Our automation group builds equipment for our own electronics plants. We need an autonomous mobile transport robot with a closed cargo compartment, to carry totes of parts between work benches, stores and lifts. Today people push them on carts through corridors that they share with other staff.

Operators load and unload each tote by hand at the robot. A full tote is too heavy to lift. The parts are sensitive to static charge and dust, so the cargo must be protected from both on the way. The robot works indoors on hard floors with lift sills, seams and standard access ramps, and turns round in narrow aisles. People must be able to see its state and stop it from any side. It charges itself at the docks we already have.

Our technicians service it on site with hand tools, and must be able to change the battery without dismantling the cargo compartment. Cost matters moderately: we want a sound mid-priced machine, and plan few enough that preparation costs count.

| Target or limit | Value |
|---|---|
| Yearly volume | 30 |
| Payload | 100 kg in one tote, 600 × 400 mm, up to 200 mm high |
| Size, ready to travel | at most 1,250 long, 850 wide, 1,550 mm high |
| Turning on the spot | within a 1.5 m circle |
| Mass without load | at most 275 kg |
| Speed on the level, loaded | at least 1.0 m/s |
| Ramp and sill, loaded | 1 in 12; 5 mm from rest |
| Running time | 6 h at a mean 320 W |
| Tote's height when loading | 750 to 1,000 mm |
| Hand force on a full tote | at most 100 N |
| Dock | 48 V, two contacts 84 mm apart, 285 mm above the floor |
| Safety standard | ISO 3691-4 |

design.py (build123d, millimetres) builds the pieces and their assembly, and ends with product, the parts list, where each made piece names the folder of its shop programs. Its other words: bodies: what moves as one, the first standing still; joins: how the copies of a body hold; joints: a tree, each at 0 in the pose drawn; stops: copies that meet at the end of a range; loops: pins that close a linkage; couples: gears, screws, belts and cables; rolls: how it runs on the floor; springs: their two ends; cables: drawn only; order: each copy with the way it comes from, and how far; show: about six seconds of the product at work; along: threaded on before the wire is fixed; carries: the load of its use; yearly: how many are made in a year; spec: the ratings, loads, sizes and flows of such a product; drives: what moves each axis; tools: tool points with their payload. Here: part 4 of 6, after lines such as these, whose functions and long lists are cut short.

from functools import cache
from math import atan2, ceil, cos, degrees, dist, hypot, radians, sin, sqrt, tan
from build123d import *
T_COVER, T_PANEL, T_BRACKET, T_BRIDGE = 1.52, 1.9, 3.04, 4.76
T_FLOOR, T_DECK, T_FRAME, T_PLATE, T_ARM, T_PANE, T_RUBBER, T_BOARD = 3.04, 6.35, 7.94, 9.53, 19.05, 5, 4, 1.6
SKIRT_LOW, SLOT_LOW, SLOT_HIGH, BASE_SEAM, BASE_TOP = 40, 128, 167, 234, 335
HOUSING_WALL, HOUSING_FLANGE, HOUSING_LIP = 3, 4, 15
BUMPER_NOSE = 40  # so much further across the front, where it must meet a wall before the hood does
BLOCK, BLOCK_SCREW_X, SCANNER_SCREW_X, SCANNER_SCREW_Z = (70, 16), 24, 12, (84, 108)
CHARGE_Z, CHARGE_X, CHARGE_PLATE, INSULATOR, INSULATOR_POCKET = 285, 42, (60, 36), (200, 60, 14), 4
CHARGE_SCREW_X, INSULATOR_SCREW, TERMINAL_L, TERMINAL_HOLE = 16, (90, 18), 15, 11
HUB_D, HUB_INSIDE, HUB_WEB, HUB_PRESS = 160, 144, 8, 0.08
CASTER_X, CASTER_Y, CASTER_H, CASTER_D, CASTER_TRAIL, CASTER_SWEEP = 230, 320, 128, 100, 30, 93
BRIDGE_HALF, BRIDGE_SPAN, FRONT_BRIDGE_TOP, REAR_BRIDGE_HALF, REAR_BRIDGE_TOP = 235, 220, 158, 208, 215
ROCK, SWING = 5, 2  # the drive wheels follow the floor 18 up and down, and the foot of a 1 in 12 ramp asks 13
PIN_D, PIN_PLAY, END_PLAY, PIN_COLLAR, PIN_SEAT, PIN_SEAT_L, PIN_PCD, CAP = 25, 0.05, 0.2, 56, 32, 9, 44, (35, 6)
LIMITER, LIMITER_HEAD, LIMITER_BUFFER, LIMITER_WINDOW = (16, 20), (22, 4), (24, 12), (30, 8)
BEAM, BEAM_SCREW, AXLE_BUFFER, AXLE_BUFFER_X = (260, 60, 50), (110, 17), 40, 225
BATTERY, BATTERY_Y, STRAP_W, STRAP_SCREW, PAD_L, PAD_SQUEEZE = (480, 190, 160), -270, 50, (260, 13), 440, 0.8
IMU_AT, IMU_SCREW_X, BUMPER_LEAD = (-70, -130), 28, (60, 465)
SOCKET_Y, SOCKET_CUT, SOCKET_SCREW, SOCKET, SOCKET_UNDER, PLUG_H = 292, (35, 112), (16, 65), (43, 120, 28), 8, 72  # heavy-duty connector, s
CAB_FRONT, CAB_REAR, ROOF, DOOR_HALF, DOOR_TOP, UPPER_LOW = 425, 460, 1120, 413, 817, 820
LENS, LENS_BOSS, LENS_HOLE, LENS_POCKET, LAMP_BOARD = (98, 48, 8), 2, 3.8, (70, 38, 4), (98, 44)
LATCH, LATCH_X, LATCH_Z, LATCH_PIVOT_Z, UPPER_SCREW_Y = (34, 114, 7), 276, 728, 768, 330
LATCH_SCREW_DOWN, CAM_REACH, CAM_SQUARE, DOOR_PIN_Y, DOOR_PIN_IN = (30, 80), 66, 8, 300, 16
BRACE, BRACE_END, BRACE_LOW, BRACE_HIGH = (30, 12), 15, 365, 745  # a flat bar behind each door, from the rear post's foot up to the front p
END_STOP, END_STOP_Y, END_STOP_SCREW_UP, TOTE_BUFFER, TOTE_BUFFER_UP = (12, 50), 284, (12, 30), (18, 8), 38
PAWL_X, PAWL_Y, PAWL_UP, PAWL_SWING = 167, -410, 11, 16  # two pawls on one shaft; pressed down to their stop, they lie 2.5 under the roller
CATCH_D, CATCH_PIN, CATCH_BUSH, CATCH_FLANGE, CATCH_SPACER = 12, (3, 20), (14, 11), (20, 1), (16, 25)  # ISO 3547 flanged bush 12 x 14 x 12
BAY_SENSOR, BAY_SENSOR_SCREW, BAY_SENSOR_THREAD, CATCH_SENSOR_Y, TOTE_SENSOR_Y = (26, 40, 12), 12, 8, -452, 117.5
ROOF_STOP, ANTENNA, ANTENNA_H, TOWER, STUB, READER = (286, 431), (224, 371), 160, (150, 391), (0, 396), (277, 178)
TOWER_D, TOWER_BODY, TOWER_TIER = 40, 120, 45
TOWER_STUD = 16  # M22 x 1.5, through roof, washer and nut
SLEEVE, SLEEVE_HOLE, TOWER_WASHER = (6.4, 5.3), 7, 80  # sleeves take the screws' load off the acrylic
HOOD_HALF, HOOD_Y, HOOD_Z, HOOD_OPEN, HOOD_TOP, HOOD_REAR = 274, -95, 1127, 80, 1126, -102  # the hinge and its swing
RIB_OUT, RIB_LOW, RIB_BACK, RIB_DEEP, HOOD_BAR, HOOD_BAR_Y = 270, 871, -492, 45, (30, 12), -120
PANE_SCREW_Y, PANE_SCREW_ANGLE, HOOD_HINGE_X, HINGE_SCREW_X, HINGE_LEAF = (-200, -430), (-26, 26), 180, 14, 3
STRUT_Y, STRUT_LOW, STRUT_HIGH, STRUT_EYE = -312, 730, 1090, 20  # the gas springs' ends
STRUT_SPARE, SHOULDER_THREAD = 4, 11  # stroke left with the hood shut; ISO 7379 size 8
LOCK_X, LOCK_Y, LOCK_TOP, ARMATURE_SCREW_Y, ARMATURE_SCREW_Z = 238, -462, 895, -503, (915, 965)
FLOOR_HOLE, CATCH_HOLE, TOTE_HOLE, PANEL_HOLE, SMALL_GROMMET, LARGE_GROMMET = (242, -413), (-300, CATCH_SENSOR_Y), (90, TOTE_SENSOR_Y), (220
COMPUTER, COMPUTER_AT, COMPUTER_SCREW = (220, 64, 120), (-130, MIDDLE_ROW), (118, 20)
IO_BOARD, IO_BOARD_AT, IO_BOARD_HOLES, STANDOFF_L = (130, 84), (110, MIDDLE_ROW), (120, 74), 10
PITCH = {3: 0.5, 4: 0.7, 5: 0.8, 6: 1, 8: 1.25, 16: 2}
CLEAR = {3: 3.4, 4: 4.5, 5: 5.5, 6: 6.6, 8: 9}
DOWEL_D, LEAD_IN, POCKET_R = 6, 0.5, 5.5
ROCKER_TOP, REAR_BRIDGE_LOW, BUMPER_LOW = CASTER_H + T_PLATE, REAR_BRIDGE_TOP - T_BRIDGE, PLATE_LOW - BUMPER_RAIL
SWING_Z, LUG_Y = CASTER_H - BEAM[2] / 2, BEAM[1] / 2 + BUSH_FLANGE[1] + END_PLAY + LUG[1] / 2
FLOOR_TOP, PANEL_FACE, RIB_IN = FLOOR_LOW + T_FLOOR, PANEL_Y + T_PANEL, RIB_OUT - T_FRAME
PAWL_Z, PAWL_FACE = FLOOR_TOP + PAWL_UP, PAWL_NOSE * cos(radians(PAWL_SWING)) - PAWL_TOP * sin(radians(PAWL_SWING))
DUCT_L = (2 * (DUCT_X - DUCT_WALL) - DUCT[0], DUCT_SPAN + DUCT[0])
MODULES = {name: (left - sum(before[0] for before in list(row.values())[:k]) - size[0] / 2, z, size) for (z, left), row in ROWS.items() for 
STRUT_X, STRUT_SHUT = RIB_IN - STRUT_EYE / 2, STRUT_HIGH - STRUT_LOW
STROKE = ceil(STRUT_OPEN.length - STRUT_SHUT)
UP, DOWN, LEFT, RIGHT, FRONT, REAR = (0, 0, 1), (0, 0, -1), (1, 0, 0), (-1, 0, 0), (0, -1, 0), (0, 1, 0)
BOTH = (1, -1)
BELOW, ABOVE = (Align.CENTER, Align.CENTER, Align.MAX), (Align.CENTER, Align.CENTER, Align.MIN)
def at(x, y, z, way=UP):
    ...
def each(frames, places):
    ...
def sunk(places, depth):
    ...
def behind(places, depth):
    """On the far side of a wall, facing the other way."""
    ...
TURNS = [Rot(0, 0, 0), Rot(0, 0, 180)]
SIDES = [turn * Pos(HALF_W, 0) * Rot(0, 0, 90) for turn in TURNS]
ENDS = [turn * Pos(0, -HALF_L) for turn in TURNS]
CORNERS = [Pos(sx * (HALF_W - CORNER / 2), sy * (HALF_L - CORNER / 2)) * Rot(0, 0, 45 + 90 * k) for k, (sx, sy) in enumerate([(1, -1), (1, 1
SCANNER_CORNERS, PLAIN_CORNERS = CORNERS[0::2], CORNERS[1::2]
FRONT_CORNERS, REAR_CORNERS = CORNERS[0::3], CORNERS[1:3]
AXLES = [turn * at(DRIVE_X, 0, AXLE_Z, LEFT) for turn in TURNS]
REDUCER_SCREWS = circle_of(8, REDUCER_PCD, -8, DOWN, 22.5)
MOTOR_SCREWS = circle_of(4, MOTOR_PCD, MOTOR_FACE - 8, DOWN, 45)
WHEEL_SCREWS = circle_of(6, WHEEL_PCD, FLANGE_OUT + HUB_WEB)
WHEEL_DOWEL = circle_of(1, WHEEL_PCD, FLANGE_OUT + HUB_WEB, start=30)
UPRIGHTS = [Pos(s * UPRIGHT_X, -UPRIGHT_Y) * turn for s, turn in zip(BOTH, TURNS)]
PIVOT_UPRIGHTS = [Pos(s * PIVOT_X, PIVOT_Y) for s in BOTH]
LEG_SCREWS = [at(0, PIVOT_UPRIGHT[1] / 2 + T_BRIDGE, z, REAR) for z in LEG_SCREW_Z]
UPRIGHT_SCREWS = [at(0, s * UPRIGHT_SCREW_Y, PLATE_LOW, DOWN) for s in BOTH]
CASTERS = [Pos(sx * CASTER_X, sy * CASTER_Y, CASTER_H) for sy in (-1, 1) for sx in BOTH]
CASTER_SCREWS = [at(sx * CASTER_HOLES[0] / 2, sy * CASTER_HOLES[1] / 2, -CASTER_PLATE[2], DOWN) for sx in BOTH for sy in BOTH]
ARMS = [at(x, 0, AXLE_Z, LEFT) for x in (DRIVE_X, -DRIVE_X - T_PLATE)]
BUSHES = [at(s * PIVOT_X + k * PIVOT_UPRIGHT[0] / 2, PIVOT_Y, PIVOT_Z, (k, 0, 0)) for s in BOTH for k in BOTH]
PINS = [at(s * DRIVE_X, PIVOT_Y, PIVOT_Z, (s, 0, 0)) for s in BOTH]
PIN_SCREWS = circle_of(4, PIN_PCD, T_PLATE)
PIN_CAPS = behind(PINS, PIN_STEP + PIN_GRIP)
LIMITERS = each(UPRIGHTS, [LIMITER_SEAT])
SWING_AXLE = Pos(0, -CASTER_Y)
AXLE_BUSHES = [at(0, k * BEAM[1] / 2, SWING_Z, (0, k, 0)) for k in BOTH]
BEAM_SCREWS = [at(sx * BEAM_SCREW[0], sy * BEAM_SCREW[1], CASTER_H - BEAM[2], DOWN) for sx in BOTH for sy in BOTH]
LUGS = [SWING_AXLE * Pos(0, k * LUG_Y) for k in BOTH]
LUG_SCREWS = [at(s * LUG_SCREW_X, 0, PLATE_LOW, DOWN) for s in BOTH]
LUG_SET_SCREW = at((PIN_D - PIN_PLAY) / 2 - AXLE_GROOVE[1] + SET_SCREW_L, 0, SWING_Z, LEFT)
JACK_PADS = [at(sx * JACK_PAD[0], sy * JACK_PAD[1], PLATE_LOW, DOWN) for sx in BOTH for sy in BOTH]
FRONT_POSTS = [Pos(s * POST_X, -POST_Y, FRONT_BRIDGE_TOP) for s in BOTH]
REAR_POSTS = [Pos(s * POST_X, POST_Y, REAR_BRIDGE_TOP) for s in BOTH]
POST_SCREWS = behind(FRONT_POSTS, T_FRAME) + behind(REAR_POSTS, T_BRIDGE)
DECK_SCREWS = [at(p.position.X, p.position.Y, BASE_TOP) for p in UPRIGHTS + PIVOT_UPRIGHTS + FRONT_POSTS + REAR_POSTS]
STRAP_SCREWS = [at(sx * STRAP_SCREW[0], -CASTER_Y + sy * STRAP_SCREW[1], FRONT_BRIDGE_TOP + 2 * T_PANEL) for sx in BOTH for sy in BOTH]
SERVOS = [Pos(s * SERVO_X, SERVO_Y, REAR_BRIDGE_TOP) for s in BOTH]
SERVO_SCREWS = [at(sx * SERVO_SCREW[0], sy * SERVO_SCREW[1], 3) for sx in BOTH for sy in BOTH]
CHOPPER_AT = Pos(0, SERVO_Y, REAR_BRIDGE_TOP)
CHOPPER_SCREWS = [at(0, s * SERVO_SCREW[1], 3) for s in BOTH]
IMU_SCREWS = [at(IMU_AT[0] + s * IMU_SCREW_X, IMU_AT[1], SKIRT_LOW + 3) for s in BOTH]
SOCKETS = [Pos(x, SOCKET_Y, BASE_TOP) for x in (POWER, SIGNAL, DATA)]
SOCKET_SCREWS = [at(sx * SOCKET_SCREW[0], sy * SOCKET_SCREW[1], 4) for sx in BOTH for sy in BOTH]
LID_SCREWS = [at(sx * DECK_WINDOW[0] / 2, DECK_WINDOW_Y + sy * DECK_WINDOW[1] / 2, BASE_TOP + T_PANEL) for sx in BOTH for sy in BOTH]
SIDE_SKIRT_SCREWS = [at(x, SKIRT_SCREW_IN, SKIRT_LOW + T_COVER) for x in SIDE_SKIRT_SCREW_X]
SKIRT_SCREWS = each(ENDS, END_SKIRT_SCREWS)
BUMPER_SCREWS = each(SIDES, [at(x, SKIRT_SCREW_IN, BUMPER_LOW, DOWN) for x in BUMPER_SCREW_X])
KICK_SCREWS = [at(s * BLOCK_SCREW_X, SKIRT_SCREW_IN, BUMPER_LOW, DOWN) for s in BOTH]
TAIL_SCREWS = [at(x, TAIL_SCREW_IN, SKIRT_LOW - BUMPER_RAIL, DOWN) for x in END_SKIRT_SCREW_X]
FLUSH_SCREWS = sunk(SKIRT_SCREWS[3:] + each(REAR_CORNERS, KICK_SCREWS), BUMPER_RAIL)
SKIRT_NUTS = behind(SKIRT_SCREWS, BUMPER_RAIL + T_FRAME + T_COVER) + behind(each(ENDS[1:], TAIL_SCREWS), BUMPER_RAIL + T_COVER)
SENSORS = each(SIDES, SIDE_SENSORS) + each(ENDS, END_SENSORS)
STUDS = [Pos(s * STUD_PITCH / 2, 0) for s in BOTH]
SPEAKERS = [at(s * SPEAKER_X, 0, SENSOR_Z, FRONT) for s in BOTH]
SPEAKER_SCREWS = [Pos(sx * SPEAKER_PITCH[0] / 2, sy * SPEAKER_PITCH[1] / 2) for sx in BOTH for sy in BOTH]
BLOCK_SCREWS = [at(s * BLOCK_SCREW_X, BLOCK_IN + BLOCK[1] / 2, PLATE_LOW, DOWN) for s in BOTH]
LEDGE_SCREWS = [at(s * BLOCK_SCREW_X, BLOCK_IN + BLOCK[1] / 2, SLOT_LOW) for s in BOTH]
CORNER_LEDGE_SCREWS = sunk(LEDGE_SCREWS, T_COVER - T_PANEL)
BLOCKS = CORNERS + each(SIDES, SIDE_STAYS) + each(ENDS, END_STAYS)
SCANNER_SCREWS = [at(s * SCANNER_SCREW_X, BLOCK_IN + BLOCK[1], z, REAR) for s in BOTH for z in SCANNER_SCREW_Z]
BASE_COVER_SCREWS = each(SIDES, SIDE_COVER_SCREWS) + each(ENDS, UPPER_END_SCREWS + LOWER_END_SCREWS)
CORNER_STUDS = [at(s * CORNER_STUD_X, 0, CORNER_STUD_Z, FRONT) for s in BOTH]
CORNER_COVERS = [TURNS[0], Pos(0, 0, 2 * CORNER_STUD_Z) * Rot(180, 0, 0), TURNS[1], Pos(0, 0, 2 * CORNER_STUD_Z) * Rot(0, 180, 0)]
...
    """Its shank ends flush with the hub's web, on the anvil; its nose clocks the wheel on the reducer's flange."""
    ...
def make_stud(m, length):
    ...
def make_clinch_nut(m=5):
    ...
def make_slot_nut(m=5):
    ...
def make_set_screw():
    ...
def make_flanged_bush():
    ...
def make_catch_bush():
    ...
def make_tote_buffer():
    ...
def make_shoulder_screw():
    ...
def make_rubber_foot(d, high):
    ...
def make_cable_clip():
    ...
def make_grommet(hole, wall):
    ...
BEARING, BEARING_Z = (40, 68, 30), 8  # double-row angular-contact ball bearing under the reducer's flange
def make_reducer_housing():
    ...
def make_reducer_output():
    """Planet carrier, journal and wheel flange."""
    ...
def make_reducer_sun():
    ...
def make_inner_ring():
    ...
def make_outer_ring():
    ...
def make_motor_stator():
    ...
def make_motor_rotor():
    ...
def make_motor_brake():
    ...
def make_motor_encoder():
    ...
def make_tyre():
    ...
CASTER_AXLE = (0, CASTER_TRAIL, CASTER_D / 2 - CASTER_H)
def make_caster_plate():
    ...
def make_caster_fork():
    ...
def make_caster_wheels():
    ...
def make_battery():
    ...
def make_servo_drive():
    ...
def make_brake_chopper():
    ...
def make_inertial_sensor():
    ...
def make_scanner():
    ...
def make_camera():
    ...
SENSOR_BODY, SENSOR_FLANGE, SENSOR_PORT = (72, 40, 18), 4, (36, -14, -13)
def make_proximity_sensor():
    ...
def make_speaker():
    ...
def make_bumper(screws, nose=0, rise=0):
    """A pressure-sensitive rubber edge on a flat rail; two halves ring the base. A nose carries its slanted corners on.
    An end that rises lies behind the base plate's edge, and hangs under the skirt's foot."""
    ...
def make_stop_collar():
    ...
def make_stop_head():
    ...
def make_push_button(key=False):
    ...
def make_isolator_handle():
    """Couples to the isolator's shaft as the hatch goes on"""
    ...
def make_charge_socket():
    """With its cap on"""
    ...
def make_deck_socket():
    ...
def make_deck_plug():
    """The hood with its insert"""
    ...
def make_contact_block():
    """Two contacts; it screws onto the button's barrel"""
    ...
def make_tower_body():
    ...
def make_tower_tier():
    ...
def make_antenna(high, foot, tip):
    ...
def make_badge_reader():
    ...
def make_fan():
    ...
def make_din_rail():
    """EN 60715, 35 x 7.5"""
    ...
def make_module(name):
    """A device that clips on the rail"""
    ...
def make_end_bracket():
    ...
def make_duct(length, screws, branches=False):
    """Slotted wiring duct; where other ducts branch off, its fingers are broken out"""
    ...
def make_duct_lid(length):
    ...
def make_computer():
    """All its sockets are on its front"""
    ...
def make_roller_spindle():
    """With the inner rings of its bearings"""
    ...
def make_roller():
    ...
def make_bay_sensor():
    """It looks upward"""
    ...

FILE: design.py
def make_latch_housing():
    with BuildPart() as housing:
        with BuildSketch():
            with Locations((0, LATCH_Z - LATCH_PIVOT_Z)):
                RectangleRounded(*LATCH[:2], 12)
        extrude(amount=LATCH[2])
        disc(22, (0.1 - CAM_DEEP, 0))
        disc(12.08, (-CAM_DEEP, LATCH[2]), Mode.SUBTRACT)
        with BuildSketch(Plane.XY.offset(-CAM_DEEP)):  # the quarter turn of the spindle's lug
            Circle(9)
            with Locations((1.5, -1.5)):
                Rectangle(12, 12, align=(Align.MAX, Align.MIN), mode=Mode.INTERSECT)
        extrude(amount=6, mode=Mode.SUBTRACT)
        holes(sunk(LATCH_SCREWS, T_PANEL), 4, 5.5)
    return housing.part


def make_latch_handle():
    with BuildPart() as handle:
        with BuildSketch(Plane.XY.offset(LATCH[2] + 0.05)):
            with Locations((0, LATCH_Z - LATCH_PIVOT_Z)):
                RectangleRounded(22, LATCH[1] - 12, 8)
        extrude(amount=6)
        disc(12, (-CAM_DEEP, LATCH[2] + 1))
        block((-1.5, 1.5), (0, 8.5), (1 - CAM_DEEP, 5 - CAM_DEEP))
        block((-CAM_SQUARE / 2, CAM_SQUARE / 2), (-CAM_SQUARE / 2, CAM_SQUARE / 2), (0.2 - CAM_DEEP - T_BRACKET, -CAM_DEEP))
        holes([at(0, 0, -CAM_DEEP - T_BRACKET, DOWN)], 5, 12)
    return handle.part


def make_fixed_leaf():
    low = ROOF - HOOD_Z
    with BuildPart() as leaf:
        block((-22, 22), (5.5, 32), (low, low + HINGE_LEAF))
        for s in BOTH:
            block((s * 11, s * 22), (0, 6), (low, -2))
            with Locations(at(s * 11, 0, 0, (s, 0, 0))):
                Cylinder(5, 11, align=ABOVE)
        Cylinder(2.5, 44, rotation=(0, 90, 0))
        holes(FIXED_LEAF_SCREWS, CLEAR[5], HINGE_LEAF)
    return leaf.part


def make_moving_leaf():
    low = HOOD_TOP - HOOD_Z
    with BuildPart() as leaf:
        block((-22, 22), (-35, -5.5), (low, low + HINGE_LEAF))
        block((-10.8, 10.8), (-6, 0), (low, low + HINGE_LEAF))
        Cylinder(5, 21.6, rotation=(0, 90, 0))
        Cylinder(2.55, 22, rotation=(0, 90, 0), mode=Mode.SUBTRACT)
        holes(MOVING_LEAF_SCREWS, CLEAR[5], HINGE_LEAF)
    return leaf.part


PISTON = (STRUT_SHUT - 30, STRUT_SHUT - 22)


def strut_eye(z):
    with Locations(at(0, 0, z, LEFT)):
        Cylinder(8, STRUT_EYE - 0.6)
        Cylinder(4.04, STRUT_EYE, mode=Mode.SUBTRACT)


def make_strut_rod():
    with BuildPart() as rod:
        disc(8, (5, PISTON[0]))
        disc(14.92, PISTON)
        strut_eye(0)
    return rod.part


def make_strut_tube():
    end = PISTON[0] - STROKE
    with BuildPart() as tube:
        revolve(outline(Plane.XZ, [(4.04, end - 10), (9, end - 10), (9, STRUT_SHUT - 14), (4, STRUT_SHUT - 11), (4, STRUT_SHUT - 5), (0, STRUT_SHUT - 5), (0, PISTON[1] + STRUT_SPARE),
                                   (7.5, PISTON[1] + STRUT_SPARE), (7.5, end), (4.04, end)]), Axis.Z)
        strut_eye(STRUT_SHUT)
    return tube.part


def make_hood_lock():
    with BuildPart() as lock:
        block((LOCK_X - 20, LOCK_X + 20), (LOCK_Y - 25, LOCK_Y + 25), (FLOOR_TOP, LOCK_TOP))
        holes(sunk(LOCK_SCREWS, T_FLOOR), 4, 9)
    return lock.part


def make_lock_armature():
    front = 2 * ARMATURE_SCREW_Y - RIB_BACK
    with BuildPart() as armature:
        block((LOCK_X - 18, RIB_IN), (front, LOCK_Y + 23), (LOCK_TOP + 0.1, LOCK_TOP + 8))
        block((RIB_IN - 5, RIB_IN), (front, RIB_BACK), (LOCK_TOP + 1, ARMATURE_SCREW_Z[1] + 8))
        windows(ARMATURE_SCREWS, (CLEAR[4], CLEAR[4] + 4), 2, 5)  # slots set it down on the magnet
    return armature.part


def put(part, places):
    return [place * part for place in places]


HERE = Location()

if __name__ == "__main__":
    assembly = Compound(children=[
        HERE * make_base_plate(),  # Base plate-1
        *put(make_jack_pad(), JACK_PADS),  # Jack pad
        HERE * make_front_bridge(),  # Front bridge-1
        at(-T_FRAME / 2, 0, 0, LEFT) * make_frame_rib(),  # Frame rib-1
        HERE * make_rear_bridge(),  # Rear bridge-1
        *put(make_upright(), UPRIGHTS),  # Upright
        *put(make_pivot_upright(), PIVOT_UPRIGHTS),  # Pivot upright
        *put(make_cap_screw(8, 20), each(UPRIGHTS + PIVOT_UPRIGHTS, UPRIGHT_SCREWS)),  # Upright screw, thread lock
        *put(make_cap_screw(8, 20), each(PIVOT_UPRIGHTS, LEG_SCREWS)),  # Leg screw, thread lock
        *put(make_flanged_bush(), BUSHES),  # Rocker bush
        *put(make_rocker_arm(), ARMS),  # Rocker arm
        *put(make_rocker_plate(), [caster * turn for caster, turn in zip(CASTERS[2:], TURNS)]),  # Rocker plate
        *put(make_rocker_pin(), PINS),  # Rocker pin
        *put(make_button_screw(6, 16), each(PINS, PIN_SCREWS)),  # Pin screw, thread lock
        *put(make_pin_cap(), PIN_CAPS),  # Pin cap
        *put(make_cap_screw(8, 20), sunk(PIN_CAPS, -CAP[1])),  # Pin cap screw, thread lock
        *put(make_limiter_post(), LIMITERS),  # Limiter post
        *put(make_ring(LIMITER_BUFFER[0], LIMITER[0] + 0.05, LIMITER[1] - LIMITER_BUFFER[1], LIMITER[1]), LIMITERS),  # Limiter buffer
        *put(make_cap_screw(8, 40), sunk(LIMITERS, -LIMITER[1] - LIMITER_HEAD[1])),  # Limiter screw, thread lock
        SWING_AXLE * make_axle_plate(),  # Axle plate-1
        SWING_AXLE * make_axle_beam(),  # Axle beam-1
        *put(make_cap_screw(8, 60), each([SWING_AXLE], BEAM_SCREWS)),  # Beam screw, thread lock
        *put(make_flanged_bush(), each([SWING_AXLE], AXLE_BUSHES)),  # Axle bush
        *put(make_axle_buffer(), [SWING_AXLE * Pos(s * AXLE_BUFFER_X, 0, ROCKER_TOP) for s in BOTH]),  # Axle buffer
        *put(make_axle_lug(), LUGS),  # Axle lug
        SWING_AXLE * at(0, 0, SWING_Z, REAR) * make_axle_pin(),  # Axle pin-1
        *put(make_set_screw(), each(LUGS, [LUG_SET_SCREW])),  # Lug set screw, thread lock
        *put(make_cap_screw(8, 20), each(LUGS, LUG_SCREWS)),  # Lug screw, thread lock
        *put(make_front_post(), FRONT_POSTS),  # Front post
        *put(make_rear_post(), REAR_POSTS),  # Rear post
        *put(make_cap_screw(8, 20), POST_SCREWS),  # Post screw, thread lock
        *put(make_caster_plate(), CASTERS),  # Caster plate
        *put(make_caster_fork(), CASTERS),  # Caster fork
        *put(make_caster_wheels(), each(CASTERS, [at(*CASTER_AXLE, LEFT)])),  # Caster wheel
        *put(make_cap_screw(8, 14), each(CASTERS, CASTER_SCREWS)),  # Caster screw, thread lock

        *put(make_reducer_housing(), AXLES),  # Reducer housing
        *put(make_reducer_output(), AXLES),  # Reducer output
        *put(make_reducer_sun(), AXLES),  # Reducer sun
        *put(make_inner_ring(), each(AXLES, [Pos(0, 0, BEARING_Z)])),  # Output bearing inner ring
        *put(make_outer_ring(), each(AXLES, [Pos(0, 0, BEARING_Z)])),  # Output bearing outer ring
        *put(make_ring(62, 46.1, 38, 40), AXLES),  # Output lip seal
        *put(make_cap_screw(5, 16), each(AXLES, REDUCER_SCREWS)),  # Reducer screw, thread lock
        *put(make_motor_stator(), AXLES),  # Motor stator
        *put(make_motor_rotor(), AXLES),  # Motor rotor
        *put(make_motor_brake(), AXLES),  # Motor brake
        *put(make_motor_encoder(), AXLES),  # Motor encoder
        *put(make_cap_screw(5, 16), each(AXLES, MOTOR_SCREWS)),  # Motor screw, thread lock
        *put(make_wheel_hub(), AXLES),  # Wheel hub
        *put(make_tyre(), AXLES),  # Tyre
        *put(make_wheel_dowel(), each(AXLES, WHEEL_DOWEL)),  # Wheel dowel
        *put(make_cap_screw(6, 16), each(AXLES, WHEEL_SCREWS)),  # Wheel screw, thread lock

        HERE * make_battery_tray(),  # Battery tray-1
        Pos(0, BATTERY_Y, FRONT_BRIDGE_TOP + T_PANEL) * make_battery(),  # Battery-1
        Pos(0, -CASTER_Y, FRONT_BRIDGE_TOP + T_PANEL + BATTERY[2] + T_RUBBER - PAD_SQUEEZE) * make_battery_pad(),  # Battery pad-1
        HERE * make_battery_strap(),  # Battery strap-1
        *put(make_cap_screw(6, 10), STRAP_SCREWS),  # Strap screw, thread lock
        *put(make_servo_drive(), SERVOS),  # Servo drive
        *put(make_button_screw(4, 8), each(SERVOS, SERVO_SCREWS)),  # Servo screw
        CHOPPER_AT * make_brake_chopper(),  # Brake chopper-1
        *put(make_button_screw(4, 8), each([CHOPPER_AT], CHOPPER_SCREWS)),  # Chopper screw
        Pos(*IMU_AT, SKIRT_LOW) * make_inertial_sensor(),  # Inertial sensor-1
        *put(make_button_screw(4, 8), IMU_SCREWS),  # Inertial sensor screw
        *put(make_skirt_block(), BLOCKS),  # Skirt block
        *put(make_button_screw(5, 16), each(BLOCKS, BLOCK_SCREWS)),  # Block screw, thread lock
        *put(make_kick_block(), CORNERS),  # Kick block
        *put(make_button_screw(5, 20), each(FRONT_CORNERS, KICK_SCREWS)),  # Kick block screw, thread lock
        *put(make_scanner(), SCANNER_CORNERS),  # Safety scanner
        *put(make_cap_screw(5, 25), each(SCANNER_CORNERS, SCANNER_SCREWS)),  # Scanner screw, thread lock
        *put(make_side_skirt(), SIDES),  # Side skirt
        ENDS[0] * make_front_skirt(),  # Front skirt-1
        ENDS[1] * make_rear_skirt(),  # Rear skirt-1
        *put(make_corner_skirt(), PLAIN_CORNERS),  # Corner skirt
        *put(make_scanner_skirt(), SCANNER_CORNERS),  # Scanner skirt
        *put(make_button_screw(4, 8), each(CORNERS, CORNER_LEDGE_SCREWS) + each(BLOCKS[4:], LEDGE_SCREWS)),  # Ledge screw
        *put(make_button_screw(5, 8), each(SIDES, SIDE_SKIRT_SCREWS)),  # Side skirt screw
        *put(make_clinch_nut(), SKIRT_NUTS),  # Skirt nut
        *put(make_button_screw(5, 16), SKIRT_SCREWS[:3]),  # Skirt screw
        *put(make_sunk_screw(5, 16), FLUSH_SCREWS),  # Flush screw, thread lock
        TURNS[0] * make_bumper(SKIRT_SCREWS[:3] + each(FRONT_CORNERS, KICK_SCREWS), nose=BUMPER_NOSE),  # Front bumper-1
        TURNS[1] * make_bumper(each(ENDS[:1], TAIL_SCREWS), rise=T_FRAME),  # Rear bumper-1
        *put(make_button_screw(5, 10), BUMPER_SCREWS + each(ENDS[1:], TAIL_SCREWS)),  # Bumper screw
        *put(make_proximity_sensor(), SENSORS),  # Proximity sensor
        *put(make_stud(3, 10), behind(each(SENSORS, STUDS), 0)),  # Sensor stud
        *put(make_lock_nut(3), behind(each(SENSORS, STUDS), T_COVER + SENSOR_FLANGE)),  # Sensor nut
        *put(make_speaker(), sunk(each(ENDS[:1], SPEAKERS), T_COVER)),  # Speaker
        *put(make_button_screw(3, 6), each(each(ENDS[:1], SPEAKERS), SPEAKER_SCREWS)),  # Speaker screw

        HERE * make_deck(),  # Deck-1
        *put(make_cap_screw(8, 20), DECK_SCREWS),  # Deck screw, thread lock
        HERE * make_deck_lid(),  # Deck lid-1
        *put(make_button_screw(5, 8), LID_SCREWS),  # Deck lid screw
        *put(make_deck_socket(), SOCKETS),  # Deck socket
        *put(make_button_screw(4, 10), each(SOCKETS, SOCKET_SCREWS)),  # Socket screw
        *put(make_deck_plug(), sunk(SOCKETS, -SOCKET[2])),  # Deck plug
        *put(make_left_cover_bracket(), TURNS),  # Left cover bracket
        *put(make_right_cover_bracket(), TURNS),  # Right cover bracket
        *put(make_button_screw(5, 8), BRACKET_SCREWS),  # Bracket screw
        *put(make_corner_cover(), CORNER_COVERS),  # Corner cover
        *put(make_stud(4, 10), behind(each(CORNERS, CORNER_STUDS), 0)),  # Corner stud
        *put(make_lock_nut(4), behind(each(CORNERS, CORNER_STUDS), T_COVER + T_BRACKET)),  # Corner nut
        *put(make_side_cover(), SIDES),  # Side cover
        *put(make_lower_end_cover(), ENDS),  # Lower end cover
        ENDS[0] * make_front_cover(),  # Front cover-1
        ENDS[1] * make_charge_cover(),  # Charge cover-1
        *put(make_button_screw(4, 8), BASE_COVER_SCREWS),  # Base cover screw
        HERE * make_camera_housing(),  # Camera housing-1
        *put(make_camera(), CAMERAS),  # Depth camera
        *put(make_button_screw(3, 8), each(CAMERAS, CAMERA_SCREWS)),  # Camera screw
        *put(make_button_screw(4, 10), HOUSING_SCREWS),  # Housing screw
        ENDS[1] * CHARGER * make_charge_insulator(),  # Charge insulator-1
        *put(make_charge_plate(), each([ENDS[1] * CHARGER], CHARGE_PLATES)),  # Charge contact
        *put(make_button_screw(5, 16), each(each([ENDS[1] * CHARGER], CHARGE_PLATES), CHARGE_SCREWS)),  # Contact screw, thread lock

        *put(make_terminal_post(), TERMINAL_POSTS),  # Terminal post
        *put(make_button_screw(5, 8), sunk(TERMINAL_POSTS, -TERMINAL_L)),  # Terminal screw
        *put(make_button_screw(4, 25), each([ENDS[1] * CHARGER], INSULATOR_SCREWS)),  # Insulator screw
        *put(make_lock_nut(4), behind(each([ENDS[1] * CHARGER], INSULATOR_SCREWS), T_COVER + INSULATOR[2])),  # Insulator nut

        *put(make_cabinet_post(), CABINET_POSTS),  # Cabinet post
        *put(make_cap_screw(8, 25), behind(CABINET_POSTS, T_DECK)),  # Cabinet screw, thread lock
        *put(make_mid_rail(), MID_RAILS),  # Mid rail
        *put(make_top_rail(), TOP_RAILS),  # Top rail
        *put(make_cross_rail(), CROSS_RAILS),  # Cross rail
        *put(make_button_screw(8, 20), each(CROSS_RAILS, CROSS_RAIL_SCREWS) + each(MID_RAILS + TOP_RAILS, SIDE_RAIL_SCREWS)),  # Rail screw, thread lock
        *put(make_slot_nut(), [place for places in SLOT_NUTS.values() for place in places]),  # Slot nut
        *put(make_side_brace(), BRACES),  # Side brace
        *put(make_slot_nut(8), BRACE_NUTS),  # Brace nut
        *put(make_button_screw(8, 20), sunk(BRACE_NUTS, -BRACE[1])),  # Brace screw, thread lock
        HERE * make_front_panel(),  # Front panel-1
        *put(make_button_screw(5, 8), FRONT_FOOT_SCREWS + REAR_FOOT_SCREWS + PANEL_FOOT_SCREWS),  # Foot screw
        HERE * make_control_band(),  # Control band-1
        *put(make_button_screw(5, 10), BAND_LIP_SCREWS),  # Band lip screw
        *put(make_button_screw(5, 8), BAND_SCREWS),  # Band screw
        *put(make_side_door(), SIDES),  # Side door
        *put(make_pin(DOWEL_D, 14), sunk(each(SIDES, DOOR_PINS), T_DECK)),  # Door pin
        *put(make_latch_housing(), LATCHES),  # Latch housing
        *put(make_latch_handle(), LATCHES),  # Latch handle
        *put(make_button_screw(4, 6), each(LATCHES, LATCH_SCREWS)),  # Latch screw
        *put(make_latch_cam(), sunk(LATCHES, CAM_DEEP + T_BRACKET)),  # Latch cam
        *put(make_ring(10, 5.3, 0, 1), behind(LATCHES, CAM_DEEP + T_BRACKET)),  # Cam washer
        *put(make_button_screw(5, 10), behind(LATCHES, CAM_DEEP + T_BRACKET + 1)),  # Cam screw, thread lock
        *put(make_lamp_lens(), LAMPS),  # Lamp lens
        *put(make_lamp_board(), sunk(LAMPS, T_PANEL + LENS[2] + T_BOARD)),  # Lamp board
        *put(make_stud(3, 16), behind(each(LAMPS, STUDS), 0)),  # Lamp stud
        *put(make_lock_nut(3), behind(each(LAMPS, STUDS), T_PANEL + LENS[2] + T_BOARD)),  # Lamp nut
        HERE * make_left_upper_cover(),  # Left upper cover-1
        HERE * make_right_upper_cover(),  # Right upper cover-1
        *put(make_button_screw(5, 8), UPPER_SCREWS + COVER_TOP_SCREWS),  # Upper cover screw
        HERE * make_rear_cover(),  # Rear cover-1
        *put(make_clinch_nut(), behind(ROOF_EDGE_SCREWS + HATCH_SCREWS, 2 * T_PANEL)),  # Rear cover nut
        BUTTONS[0] * make_push_button(key=True),  # Key switch-1
        BUTTONS[1] * make_push_button(),  # Reset button-1
        BUTTONS[2] * make_push_button(),  # Brake release button-1
        *put(make_contact_block(), sunk(BUTTONS, T_PANEL)),  # Button contact block
        CHARGE_SOCKET * make_charge_socket(),  # Charge socket-1
        HERE * make_service_hatch(),  # Service hatch-1
        ISOLATOR_HANDLE * make_isolator_handle(),  # Isolator handle-1
        *put(make_tower_nut(), behind([CHARGE_SOCKET, ISOLATOR_HANDLE], T_PANEL)),  # Barrel nut
        *put(make_button_screw(5, 8), HATCH_SCREWS),  # Hatch screw
        HERE * make_roof(),  # Roof-1
        *put(make_button_screw(5, 8), ROOF_SCREWS + ROOF_EDGE_SCREWS),  # Roof screw
        HERE * make_roof_window(),  # Roof window-1
        *put(make_clinch_nut(), behind(WINDOW_SCREWS[:2], T_PANE + T_PANEL)),  # Roof nut
        *put(make_ring(*SLEEVE, -T_PANE, 0), WINDOW_SCREWS),  # Window sleeve
        *put(make_button_screw(5, 12), WINDOW_SCREWS),  # Window screw
        *put(make_stop_collar(), BAND_STOPS + ROOF_STOPS),  # Stop button collar
        *put(make_stop_head(), BAND_STOPS + ROOF_STOPS),  # Stop button
        *put(make_contact_block(), sunk(BAND_STOPS + ROOF_STOPS, T_PANEL)),  # Stop contact block
        TOWER_AT * make_tower_body(),  # Signal tower-1
        TOWER_AT * Pos(0, 0, TOWER_BODY) * make_tower_tier(),  # Green tier-1
        TOWER_AT * Pos(0, 0, TOWER_BODY + TOWER_TIER) * make_tower_tier(),  # Amber tier-1
        TOWER_AT * Pos(0, 0, TOWER_BODY + 2 * TOWER_TIER) * make_tower_tier(),  # Red tier-1
        *put(make_tower_washer(), behind([TOWER_AT], T_PANEL)),  # Tower washer
        *put(make_tower_nut(), behind([TOWER_AT], T_PANEL + T_BRACKET)),  # Tower nut
        *put(make_antenna(ANTENNA_H, 12, 8), ANTENNAS),  # Antenna
        STUB_AT * make_antenna(28, 13, 12),  # Stub antenna-1
        *put(make_thin_nut(), behind(ANTENNAS + [STUB_AT], T_PANEL)),  # Antenna nut
        READER_AT * make_badge_reader(),  # Badge reader-1
        *put(make_button_screw(4, 8), each([READER_AT], READER_SCREWS)),  # Reader screw

        HERE * make_cargo_floor(),  # Cargo floor-1
        *put(make_clinch_nut(), behind(BAND_SCREWS, T_PANEL + T_FLOOR) + behind(FAN_FOOT_SCREWS, T_BRACKET + T_FLOOR)),  # Floor nut
        *put(make_button_screw(5, 8), FLOOR_SCREWS),  # Floor screw
        HERE * make_left_guide(),  # Left guide-1
        HERE * make_right_guide(),  # Right guide-1
        *put(make_button_screw(5, 50), GUIDE_SCREWS),  # Guide screw, thread lock
        *put(make_button_screw(5, 12), GUIDE_FOOT_SCREWS),  # Guide foot screw, thread lock
        *put(make_roller_spindle(), ROLLERS),  # Roller spindle
        *put(make_roller(), ROLLERS),  # Roller
        HERE * make_end_stop(),  # End stop-1
        *put(make_button_screw(5, 20), END_STOP_SCREWS),  # End stop screw, thread lock
        *put(make_tote_buffer(), STOP_BUFFERS + each(each([CATCH], PAWLS), [PAWL_BUFFER])),  # Tote buffer
        *put(make_catch_bush(), CATCH_BUSHES),  # Catch bush
        CATCH * make_catch_shaft(),  # Catch shaft-1
        *put(make_tote_pawl(), each([CATCH], PAWLS)),  # Tote pawl
        *put(make_ring(CATCH_SPACER[0], CATCH_D + 0.2, 0, CATCH_SPACER[1]), CATCH_SPACERS),  # Catch spacer
        CATCH * RELEASE * make_release_lever(),  # Release lever-1
        *put(make_pin(*CATCH_PIN), sunk(each([CATCH], CATCH_PINS), CATCH_PIN[1] / 2)),  # Catch pin
        *put(make_stud(6, 12), sunk([SPRING_SEAT], T_FLOOR)),  # Spring stud
        SPRING_SEAT * make_catch_spring(),  # Catch spring-1
        CATCH_SENSOR_AT * make_bay_sensor(),  # Catch sensor-1
        TOTE_SENSOR_AT * make_bay_sensor(),  # Tote sensor-1
        *put(make_button_screw(3, 8), each([CATCH_SENSOR_AT, TOTE_SENSOR_AT], BAY_SENSOR_SCREWS)),  # Bay sensor screw
        HERE * make_bay_wall(),  # Bay wall-1
        *put(make_clinch_nut(), WALL_NUTS),  # Wall nut
        *put(make_button_screw(5, 8), WALL_FOOT_SCREWS + WALL_TOP_SCREWS),  # Wall screw
        WALL_GROMMET * make_grommet(SMALL_GROMMET, T_PANEL),  # Wall grommet-1
        *put(make_grommet(SMALL_GROMMET, T_FLOOR), FLOOR_GROMMETS),  # Floor grommet
        HERE * make_fan_bracket(),  # Fan bracket-1
        *put(make_button_screw(5, 8), FAN_FOOT_SCREWS),  # Fan bracket screw
        FAN_AT * make_fan(),  # Ioniser fan-1
        *put(make_button_screw(4, 8), each([FAN_AT], FAN_SCREWS)),  # Fan screw
        HERE * make_hood_lock(),  # Hood lock-1
        *put(make_button_screw(4, 8), LOCK_SCREWS),  # Lock screw
        HERE * make_left_strut_bracket(),  # Left strut bracket-1
        HERE * make_right_strut_bracket(),  # Right strut bracket-1
        *put(make_button_screw(5, 12), STRUT_FOOT_SCREWS),  # Strut bracket screw
        *put(make_rubber_foot(10, 3), HOOD_STOPS),  # Hood stop

        HERE * make_hood_pane(),  # Hood pane-1
        HERE * make_left_hood_rib(),  # Left hood rib-1
        HERE * make_right_hood_rib(),  # Right hood rib-1
        HERE * make_hood_bar(),  # Hood bar-1
        *put(make_sunk_screw(4, 16), HOOD_BAR_SCREWS),  # Hood bar screw
        *put(make_button_screw(3, 12), PANE_SCREWS),  # Pane screw
        HERE * make_lock_armature(),  # Lock armature-1
        *put(make_button_screw(4, 12), ARMATURE_SCREWS),  # Armature screw
        *put(make_ring(*SLEEVE, -T_PANE, 0), sunk(each(HOOD_HINGES, MOVING_LEAF_SCREWS), HINGE_LEAF)),  # Hinge sleeve
        *put(make_fixed_leaf(), HOOD_HINGES),  # Fixed hinge leaf
        *put(make_moving_leaf(), HOOD_HINGES),  # Moving hinge leaf
        *put(make_button_screw(5, 12), each(HOOD_HINGES, FIXED_LEAF_SCREWS)),  # Fixed leaf screw
        *put(make_button_screw(5, 16), each(HOOD_HINGES, MOVING_LEAF_SCREWS)),  # Moving leaf screw
        *put(make_strut_rod(), STRUTS),  # Gas spring rod
        *put(make_strut_tube(), STRUTS),  # Gas spring tube
        *put(make_shoulder_screw(), STRUT_PINS),  # Shoulder screw, thread lock
        *put(make_thin_nut(), behind(STRUT_PINS[:2], T_BRIDGE)),  # Pivot nut

        HERE * make_electrics_panel(),  # Electrics panel-1
        *put(make_button_screw(5, 8), PANEL_TOP_SCREWS),  # Panel screw
        PANEL_GROMMET * make_grommet(LARGE_GROMMET, T_PANEL),  # Panel grommet-1
        *put(make_clinch_nut(4), behind(PANEL_NUTS, T_PANEL)),  # Panel nut
        *put(make_button_screw(4, 6), EARTH_SCREWS),  # Earth screw
        *put(make_din_rail(), DIN_RAILS),  # DIN rail
        *put(make_button_screw(4, 6), each(DIN_RAILS, DIN_SCREWS)),  # DIN rail screw
        on_panel(*MODULES["Fuse holder"][:2]) * make_module("Fuse holder"),  # Fuse holder-1
        on_panel(*MODULES["Isolator"][:2]) * make_module("Isolator"),  # Isolator-1
        on_panel(*MODULES["Drive contactor"][:2]) * make_module("Drive contactor"),  # Drive contactor-1
        on_panel(*MODULES["Charge contactor"][:2]) * make_module("Charge contactor"),  # Charge contactor-1
        on_panel(*MODULES["Power terminals"][:2]) * make_module("Power terminals"),  # Power terminals-1
        on_panel(*MODULES["Converter"][:2]) * make_module("Converter"),  # Converter-1
        on_panel(*MODULES["Control terminals"][:2]) * make_module("Control terminals"),  # Control terminals-1
        on_panel(*MODULES["Safety controller"][:2]) * make_module("Safety controller"),  # Safety controller-1
        on_panel(*MODULES["Ethernet switch"][:2]) * make_module("Ethernet switch"),  # Ethernet switch-1
        on_panel(*MODULES["Wireless client"][:2]) * make_module("Wireless client"),  # Wireless client-1
        on_panel(*MODULES["Standby battery"][:2]) * make_module("Standby battery"),  # Standby battery-1
        *put(make_end_bracket(), END_BRACKETS),  # End bracket
        *put(make_duct(DUCT_L[0], LEVEL_DUCT_SCREWS), LEVEL_DUCTS),  # Level duct
        *put(make_duct(DUCT_L[1], RISING_DUCT_SCREWS, True), RISING_DUCTS),  # Rising duct
        *put(make_button_screw(4, 6), DUCT_SCREWS),  # Duct screw
        *put(make_duct_lid(DUCT_L[0]), LEVEL_DUCTS),  # Level duct lid
        *put(make_duct_lid(DUCT_L[1]), RISING_DUCTS),  # Rising duct lid
        on_panel(*COMPUTER_AT) * make_computer(),  # Computer-1
        *put(make_button_screw(4, 8), each([on_panel(*COMPUTER_AT)], COMPUTER_SCREWS)),  # Computer screw
        *put(make_ring(4.2, 3, 0, STANDOFF_L), sunk(each([IO_BOARD_PLACE], IO_BOARD_SCREWS), T_BOARD + STANDOFF_L)),  # Board standoff
        IO_BOARD_PLACE * make_io_board(),  # IO board-1
        *put(make_button_screw(3, 6), each([IO_BOARD_PLACE], IO_BOARD_SCREWS)),  # Board screw
        *put(make_cable_clip(), CLIPS),  # Cable clip
        *put(make_button_screw(5, 8), each(CLIPS, CLIP_SCREW)),  # Clip screw
    ])


# ================================================================ the product
CREAM, FRAME_GREY, BLACK, SMOKED = "#d3d0b6 paint", "dark grey paint", "black plastic", "#3c3b3a clear"
STEEL, SHEET, PANEL, BAR, EXTRUDED = "mild steel S235", "steel DC01", "aluminium 5052-H32", "aluminium 6061-T6", "aluminium 6063-T6"
MADE = {
    (STEEL, FRAME_GREY): ["Base plate", "Jack pad", "Front bridge", "Frame rib", "Rear bridge", "Rocker arm", "Rocker plate"],
    (STEEL, "zinc steel"): ["Axle plate", "Wheel hub", "Limiter post", "Pin cap", "Left cover bracket", "Right cover bracket", "Left strut bracket", "Right strut bracket", "Fan bracket",
                            "Tower washer", "Tote pawl", "Release lever"],
    ("steel C45", "blackened steel"): ["Catch shaft"], ("spring steel", "steel"): ["Catch spring"],
    (SHEET, "zinc steel"): ["Battery tray", "Battery strap", "Electrics panel"],
    (SHEET, CREAM): ["Side skirt", "Front skirt", "Rear skirt", "Corner skirt", "Scanner skirt", "Side cover", "Lower end cover", "Front cover", "Charge cover", "Corner cover"],
    (PANEL, CREAM): ["Deck", "Front panel", "Control band", "Side door", "Left upper cover", "Right upper cover", "Rear cover", "Service hatch", "Roof"],
    (BAR, "aluminium"): ["Upright", "Pivot upright", "Axle beam", "Axle lug", "Front post", "Rear post", "Skirt block", "Kick block", "Hood bar", "Left guide", "Right guide", "End stop",
                         "Side brace"],
    (BAR, "#3c3b3a paint"): ["Left hood rib", "Right hood rib"],
    (EXTRUDED, "aluminium"): ["Cabinet post", "Mid rail", "Top rail", "Cross rail"],
    ("stainless steel 304", "stainless steel"): ["Latch cam"], (PANEL, "aluminium"): ["Cargo floor", "Bay wall", "Deck lid"],
    ("case-hardening steel 16MnCr5", "blackened steel"): ["Rocker pin", "Axle pin"],
    ("rubber NR", "black rubber"): ["Axle buffer", "Battery pad"], ("copper", "silver"): ["Charge contact"], ("PA12", CREAM): ["Camera housing"],
    ("phenolic laminate", BLACK): ["Charge insulator"],
    ("acrylic", SMOKED): ["Hood pane"], ("acrylic", "#e0a850 clear"): ["Roof window"], ("acrylic", "#f4e8ff plastic"): ["Lamp lens"],
    ("FR4", "green plastic"): ["Lamp board", "IO board"]}
STANDARD = {
    "ISO4762 M5x16": ["Reducer screw, thread lock", "Motor screw, thread lock"], "ISO4762 M5x25": ["Scanner screw, thread lock"],
    "ISO4762 M6x10": ["Strap screw, thread lock"], "ISO4762 M6x16": ["Wheel screw, thread lock"], "ISO4762 M8x14": ["Caster screw, thread lock"],
    "ISO4762 M8x20": ["Upright screw, thread lock", "Leg screw, thread lock", "Pin cap screw, thread lock", "Lug screw, thread lock", "Post screw, thread lock", "Deck screw, thread lock"],
    "ISO4762 M8x25": ["Cabinet screw, thread lock"], "ISO4762 M8x40": ["Limiter screw, thread lock"], "ISO4762 M8x60": ["Beam screw, thread lock"],
    "ISO4026 M8x20": ["Lug set screw, thread lock"], "ISO10642 M4x16": ["Hood bar screw"], "ISO10642 M5x16": ["Flush screw, thread lock"],
    "ISO7380 M3x6": ["Speaker screw", "Board screw"], "ISO7380 M3x8": ["Camera screw", "Bay sensor screw"], "ISO7380 M3x12": ["Pane screw"],
    "ISO7380 M4x6": ["Latch screw", "DIN rail screw", "Duct screw", "Earth screw"],
    "ISO7380 M4x8": ["Servo screw", "Chopper screw", "Inertial sensor screw", "Ledge screw", "Base cover screw", "Reader screw", "Fan screw", "Lock screw", "Computer screw"],
    "ISO7380 M4x10": ["Housing screw", "Socket screw"], "ISO7380 M4x12": ["Armature screw"], "ISO7380 M4x25": ["Insulator screw"],
    "ISO7380 M5x8": ["Bracket screw", "Foot screw", "Band screw", "Upper cover screw", "Hatch screw", "Roof screw", "Floor screw", "Fan bracket screw", "Panel screw",
                     "Terminal screw", "Clip screw", "Side skirt screw", "Deck lid screw", "Wall screw"],
    "ISO7380 M5x10": ["Band lip screw", "Cam screw, thread lock", "Bumper screw"], "ISO7380 M5x12": ["Window screw", "Guide foot screw, thread lock", "Strut bracket screw", "Fixed leaf screw"],
    "ISO7380 M5x16": ["Block screw, thread lock", "Skirt screw", "Contact screw, thread lock", "Moving leaf screw"],
    "ISO7380 M5x20": ["Kick block screw, thread lock", "End stop screw, thread lock"], "ISO7380 M5x50": ["Guide screw, thread lock"],
    "ISO7380 M6x16": ["Pin screw, thread lock"], "ISO7380 M8x20": ["Rail screw, thread lock", "Brace screw, thread lock"],
    "ISO10511 M3": ["Sensor nut", "Lamp nut"], "ISO10511 M4": ["Corner nut", "Insulator nut"], "ISO4035 M6": ["Antenna nut", "Pivot nut"], "ISO7089 M5": ["Cam washer"],
    "CLINCH M4": ["Panel nut"], "CLINCH M5": ["Skirt nut", "Rear cover nut", "Roof nut", "Floor nut", "Wall nut"],
    "STUD M3x10": ["Sensor stud"], "STUD M3x16": ["Lamp stud"], "STUD M4x10": ["Corner stud"], "STUD M6x12": ["Spring stud"],
    "STANDOFF M3x10": ["Board standoff"], "ISO2338 6x14": ["Door pin"], "FOOT 10x3": ["Hood stop"]}


def threads(places, m, depth, male=False, pitch=None):
    return [{"male": male, "d": m, "pitch": pitch or PITCH[m], "from": list(p.position), "to": list((p * Pos(0, 0, -depth)).position)} for p in places]


def bought(name, finish, grams, tapped_holes=None, **more):
    return {"bought": name, "finish": finish, "grams": grams, **({"threads": tapped_holes} if tapped_holes else {}), **more}


REDUCER = "planetary wheel reducer 25:1, size 90, flange output on a double-row angular-contact bearing 40 x 68 x 30, 70 N m peak, 3 kN radial"
MOTOR = "brushless servo motor 48 V 400 W 1.27 N m 3000 rpm with 1.3 N m holding brake and two-channel safety encoder"
CASTER = "twin-wheel swivel caster 100 mm, 150 kg, sealed ball bearings, antistatic polyurethane"
STOP = "emergency stop button 22 mm, 40 mm head, twist to release"
TOWER_LIGHT = "LED signal tower 40 mm 24 V 3 W, three tiers with buzzer"
LEVER_LATCH = "quarter-turn lever latch with detent, square 8"
BARREL = threads([Pos(0, 0, -1)], 22, 13, True, 1.5)
SPACER = "spacer sleeve 5.3 x 6.4 x 5, stainless steel"
BUTT_HINGE = "butt hinge 44 mm, offset leaves"
BUSH = "flanged plain bush ISO 3547 25 x 28 x 21.5, steel with PTFE lining"
TRACK_ROLLER = "conveyor roller 30 x 400, steel tube 30 x 2 on ball bearings 6000, spindle 10, 1500 N"
PANEL_NUT = bought("panel nut M22 x 1.5", BLACK, 4, threads([Pos(0, 0, 9)], 22, 9, pitch=1.5))
GAS_SPRING = "gas spring 8/18, 30 N, 265 stroke, with 35 N friction brake"
pieces = {name: {"folder": name.lower().replace(" ", "_"), "material": material, "finish": finish} for (material, finish), names in MADE.items() for name in names}
pieces |= {name: {"bought": size} for size, names in STANDARD.items() for name in names}
pieces |= {
    "Reducer housing": bought(REDUCER, "blackened steel", 1700, threads(sunk(MOTOR_SCREWS, 8), 5, 11)),
    "Reducer output": bought(REDUCER, "steel", 950, threads(sunk(WHEEL_SCREWS, HUB_WEB), 6, 10)),
    "Reducer sun": bought(REDUCER, "steel", 110),
    "Output bearing inner ring": bought(REDUCER, "steel", 170), "Output bearing outer ring": bought(REDUCER, "steel", 210),
    "Output lip seal": bought(REDUCER, "black rubber", 8),
    "Motor stator": bought(MOTOR, "black paint", 950), "Motor rotor": bought(MOTOR, "steel", 420),
    "Motor brake": bought(MOTOR, "dark grey paint", 450), "Motor encoder": bought(MOTOR, BLACK, 90),
    "Tyre": bought("press-on tyre 200 x 50 x 160, polyurethane on a steel band", "#b5542a plastic", 1200),
    "Wheel dowel": bought("stepped locating pin, hardened, shank 6 m6 x 8, nose 5.8 x 5", "steel", 2.8, material="steel"),
    "Caster plate": bought(CASTER, "zinc steel", 550), "Caster fork": bought(CASTER, "zinc steel", 650), "Caster wheel": bought(CASTER, "grey plastic", 600),
    "Rocker bush": bought(BUSH, "steel", 23, material="steel"), "Axle bush": bought(BUSH, "steel", 23, material="steel"),
    "Limiter buffer": bought("rubber buffer sleeve 24 x 16 x 12", "black rubber", 4, material="rubber"),
    "Roller spindle": bought(TRACK_ROLLER, "steel", 280), "Roller": bought(TRACK_ROLLER, "zinc steel", 590),
    "Tote buffer": bought("rubber buffer 18 x 8 on a steel stud M6 x 8", "black rubber", 8, threads([HERE], 6, TOTE_BUFFER[1], True)),
    "Catch bush": bought("flanged plain bush ISO 3547 12 x 14 x 12, self-lubricating polymer", "dark grey plastic", 1),
    "Catch spacer": bought("spacer sleeve 12.2 x 16 x 25, stainless steel", "steel", 17), "Catch pin": bought("spring pin ISO 8752 3 x 20", "blackened steel", 0.8, material="spring steel"),
    "Catch sensor": bought("inductive safety sensor 24 V 1 W, range 4, with two safety outputs", "#e6c020 plastic", 40, threads(sunk(BAY_SENSOR_SCREWS, T_FLOOR), 3, BAY_SENSOR_THREAD)),
    "Tote sensor": bought("photoelectric sensor 24 V 0.5 W with background suppression", BLACK, 30, threads(sunk(BAY_SENSOR_SCREWS, T_FLOOR), 3, BAY_SENSOR_THREAD)),
    "Battery": bought("LiFePO4 battery 48 V 50 Ah with BMS protection, thermistor, 63 A fuse, keyed push-lock sockets, CAN and remote switch input", "#2a4a7a paint", 28000),
    "Servo drive": bought("servo drive 48 V, 15 A, 40 A peak, CANopen, safe stop 1, safe torque off, brake output with release input", "black paint", 650),
    "Brake chopper": bought("brake chopper 48 V with resistor, 100 W, 1.5 kW peak", "aluminium", 400),
    "Inertial sensor": bought("inertial sensor, six axes, 5 V USB", "#c0281e paint", 70),
    "Safety scanner": bought("safety laser scanner 24 V 6 W, 270 degrees", BLACK, 800, threads(sunk(SCANNER_SCREWS, BLOCK[1]), 5, 11)),
    "Depth camera": bought("stereo depth camera 5 V 3 W USB 3", BLACK, 75, threads(sunk(CAMERA_SCREWS, HOUSING_FLANGE), 3, 5.5)),
    "Proximity sensor": bought("time-of-flight proximity sensor 24 V 0.5 W, CAN in and out", "#8c8688 plastic", 55),
    "Speaker": bought("boxed speaker 8 ohm 3 W", BLACK, 40, threads(SPEAKER_SCREWS, 3, 7)),
    "Front bumper": bought("safety edge 20 x 20 with a nose 60 deep, on an aluminium rail, made to shape, 8k2 end resistor", "black rubber", 1500),
    "Rear bumper": bought("safety edge 20 x 20 on an aluminium rail, bent to shape, 8k2 end resistor", "black rubber", 1100),
    "Stop button": bought(STOP, "#b8201c plastic", 15), "Stop button collar": bought(STOP, "#d9b23a plastic", 15, BARREL),
    "Stop contact block": bought("contact block 24 V 6 A, two opening contacts, with ring nut M22", BLACK, 35, threads([HERE], 22, 14, pitch=1.5)),
    "Key switch": bought("key switch 22 mm, two positions", "chrome", 45, BARREL),
    "Reset button": bought("push button 22 mm, flush, momentary", "#2a5aa8 plastic", 18, BARREL),
    "Brake release button": bought("push button 22 mm, flush, momentary", "white plastic", 18, BARREL),
    "Button contact block": bought("contact block 24 V 6 A, two closing contacts, with ring nut M22", BLACK, 35, threads([HERE], 22, 14, pitch=1.5)),
    "Signal tower": bought(TOWER_LIGHT, "#cfc6ae plastic", 150, threads([Pos(0, 0, -1)], 22, TOWER_STUD - 1, True, 1.5)),

    "Green tier": bought(TOWER_LIGHT, "#1c4a28 plastic", 30), "Amber tier": bought(TOWER_LIGHT, "#ffd630 plastic", 30), "Red tier": bought(TOWER_LIGHT, "#8c1418 plastic", 30),
    "Tower nut": PANEL_NUT, "Barrel nut": PANEL_NUT,
    "Antenna": bought("Wi-Fi whip antenna 2.4 and 5 GHz, bulkhead", "white plastic", 25, threads([Pos(0, 0, -1)], 6, 9, True)),
    "Stub antenna": bought("stub antenna for the lift and door link, bulkhead", BLACK, 10, threads([Pos(0, 0, -1)], 6, 9, True)),
    "Badge reader": bought("RFID badge reader 5 V 1 W USB, desk wedge", "#1c1e2a plastic", 110, threads(sunk(READER_SCREWS, T_PANEL), 4, 8)),
    "Ioniser fan": bought("ioniser fan 190 mm 24 V 8 W with finger guard", BLACK, 520),
    "Hood lock": bought("magnetic guard lock 500 N, 24 V 4 W, with two safety outputs", BLACK, 300, threads(sunk(LOCK_SCREWS, T_FLOOR), 4, 9)),
    "Lock armature": bought("armature plate for a magnetic guard lock", "blackened steel", 200),
    "Latch housing": bought(LEVER_LATCH, BLACK, 70, threads(sunk(LATCH_SCREWS, T_PANEL), 4, 5.5)),
    "Latch handle": bought(LEVER_LATCH, BLACK, 70, threads([at(0, 0, 0.2 - CAM_DEEP - T_BRACKET, DOWN)], 5, 11.8)),
    "Fixed hinge leaf": bought(BUTT_HINGE, "black paint", 45), "Moving hinge leaf": bought(BUTT_HINGE, "black paint", 40),
    "Gas spring rod": bought(GAS_SPRING, "chrome", 140), "Gas spring tube": bought(GAS_SPRING, "stainless steel", 170),
    "Shoulder screw, thread lock": bought("shoulder screw ISO 7379 8 x 20, M6", "blackened steel", 14, threads([HERE], 6, SHOULDER_THREAD, True), material="steel"),
    "Slot nut": bought("slot nut M5 for slot 8, with spring ball", "zinc steel", 6, threads([Pos(0, 0, -0.7)], 5, 5.5), material="steel"),
    "Brace nut": bought("slot nut M8 for slot 8, with spring ball", "zinc steel", 5, threads([Pos(0, 0, -0.7)], 8, 5.5), material="steel"),
    "Window sleeve": bought(SPACER, "steel", 0.4), "Hinge sleeve": bought(SPACER, "steel", 0.4),
    "Terminal post": bought("hexagon spacer M5 x 15, male-female, tinned brass", "silver", 6, threads([HERE], 5, 6, True) + threads([Pos(0, 0, TERMINAL_L)], 5, 10), material="brass"),
    "Cable clip": bought("cable saddle clip 36 x 20, nylon, screw fixed", "white plastic", 4, material="PA6"),
    "Deck socket": bought("heavy-duty connector size 24B, bulkhead housing with keyed modules and two locking levers", "grey paint", 380),
    "Deck plug": bought("heavy-duty connector size 24B, hood with keyed modules and cable entry frame", "grey paint", 450),
    "Level duct": bought("slotted wiring duct 40 x 80, 536 long", "grey plastic", 220, material="PVC"), "Level duct lid": bought("wiring duct clip-on lid 40, 534 long", "grey plastic", 70, material="PVC"),
    "Rising duct": bought("slotted wiring duct 40 x 80, 206 long", "grey plastic", 80, material="PVC"), "Rising duct lid": bought("wiring duct clip-on lid 40, 204 long", "grey plastic", 27, material="PVC"),
    "End bracket": bought("end bracket with clamp screw, DIN rail clip", "grey plastic", 12),
    "Wall grommet": bought("rubber grommet 30 x 2", "black rubber", 3, material="rubber"),
    "Floor grommet": bought("rubber grommet 30 x 3", "black rubber", 3, material="rubber"),
    "Panel grommet": bought("rubber grommet 40 x 2", "black rubber", 4, material="rubber"),
    "DIN rail": bought("DIN rail 35 x 7.5, 520 long", "zinc steel", 180, material="steel"),
    "Fuse holder": bought("fuse holder with 32 A DC fuse, DIN rail clip", "light grey plastic", 140),
    "Isolator": bought("isolator switch 63 A DC with door shaft, DIN rail clip", "light grey plastic", 260),
    "Isolator handle": bought("door-coupling handle 22 mm, padlockable", "#b8201c plastic", 80, BARREL),
    "Charge socket": bought("charging socket 60 V 30 A with two pilot contacts, keyed, touch-proof, with cap", BLACK, 40, BARREL),
    "Standby battery": bought("standby battery 24 V 1.3 Ah, sealed lead, with charger and fuse, DIN rail clip", "dark grey paint", 1500),
    "Drive contactor": bought("safety contactor 63 A DC with precharge, 24 V coil with diode, DIN rail clip", "grey plastic", 650),
    "Charge contactor": bought("contactor 40 A DC, 24 V coil with diode, DIN rail clip", "grey plastic", 550),
    "Power terminals": bought("terminal block 76 A with DC branch fuses, 2 x 20 A and 10 A, DIN rail clip", "grey plastic", 480),
    "Converter": bought("DC converter 48 V to 24 V 240 W, DIN rail clip", "aluminium", 760),
    "Control terminals": bought("fused terminal block 24 V, DIN rail clip", "#2a5aa8 plastic", 220),
    "Safety controller": bought("safety controller 24 V 8 W with safe speed monitor, DIN rail clip", "#e6c020 plastic", 750),
    "Ethernet switch": bought("Ethernet switch 24 V 4 W, DIN rail clip", "dark grey paint", 350),
    "Wireless client": bought("wireless client 24 V 6 W, DIN rail clip", "dark grey paint", 380),
    "Computer": bought("fanless computer 24 V 45 W with CAN and RS-485, front sockets", "black paint", 2200)}


def copies(name, *numbers):
    return [f"{name}-{k}" for k in numbers]


def run(name, first, last):
    return copies(name, *range(first, last + 1))


def way(place, local=UP):
    return [round(v, 6) for v in (place * Pos(*local)).position - place.position]


def point(place, *local):
    return [round(v, 3) for v in (place * Pos(*local or (0, 0, 0))).position]


# ---------------------------------------------------------------- bodies and joints
HANDS = {1: "left", 2: "right"}
bodies = {"frame": [],
          "swing axle": ["Axle plate-1", "Axle beam-1", *run("Beam screw, thread lock", 1, 4), *run("Axle bush", 1, 2), *run("Axle buffer", 1, 2), *run("Caster plate", 1, 2),
                         *run("Caster screw, thread lock", 1, 8), "Earth screw-6"],
          "pawl": ["Catch shaft-1", *run("Tote pawl", 1, 2), *run("Tote buffer", 3, 4), *run("Catch spacer", 1, 2), "Release lever-1", *run("Catch pin", 1, 3)],
          "hood": ["Hood pane-1", "Left hood rib-1", "Right hood rib-1", "Hood bar-1", *run("Hood bar screw", 1, 4), *run("Pane screw", 1, 8), "Lock armature-1",
                   *run("Armature screw", 1, 2), *run("Hinge sleeve", 1, 4), *run("Moving hinge leaf", 1, 2), *run("Moving leaf screw", 1, 4), *run("Shoulder screw, thread lock", 3, 4)]}
joints = [{"name": "swing axle", "type": "hinge", "on": "frame", "moves": "swing axle", "at": [0, -CASTER_Y, SWING_Z], "axis": FRONT, "range": [-SWING, SWING], "holds_by": "load"},
          {"name": "pawl", "type": "hinge", "on": "frame", "moves": "pawl", "at": [0, PAWL_Y, PAWL_Z], "axis": RIGHT, "range": [0, PAWL_SWING], "holds_by": "hand"},
          {"name": "hood", "type": "hinge", "on": "frame", "moves": "hood", "at": [0, HOOD_Y, HOOD_Z], "axis": RIGHT, "range": [0, HOOD_OPEN], "holds_by": ["Gas spring tube-1", "Gas spring rod-1"]}]
stops = [*[{"joint": "swing axle", "at": s * SWING, "between": [f"Axle buffer-{k}", "Front bridge-1"]} for k, s in zip(HANDS, BOTH)],
         *[{"joint": "pawl", "at": end, "between": ["Tote pawl-1", "Cargo floor-1"]} for end in (0, PAWL_SWING)], {"joint": "pawl", "at": 0, "between": ["Release lever-1", "Cargo floor-1"]},
         {"joint": "hood", "at": 0, "between": ["Left hood rib-1", "Hood stop-1"]}, {"joint": "hood", "at": HOOD_OPEN, "between": ["Gas spring tube-1", "Gas spring rod-1"]}]
loops, couples, drives = [], [], []
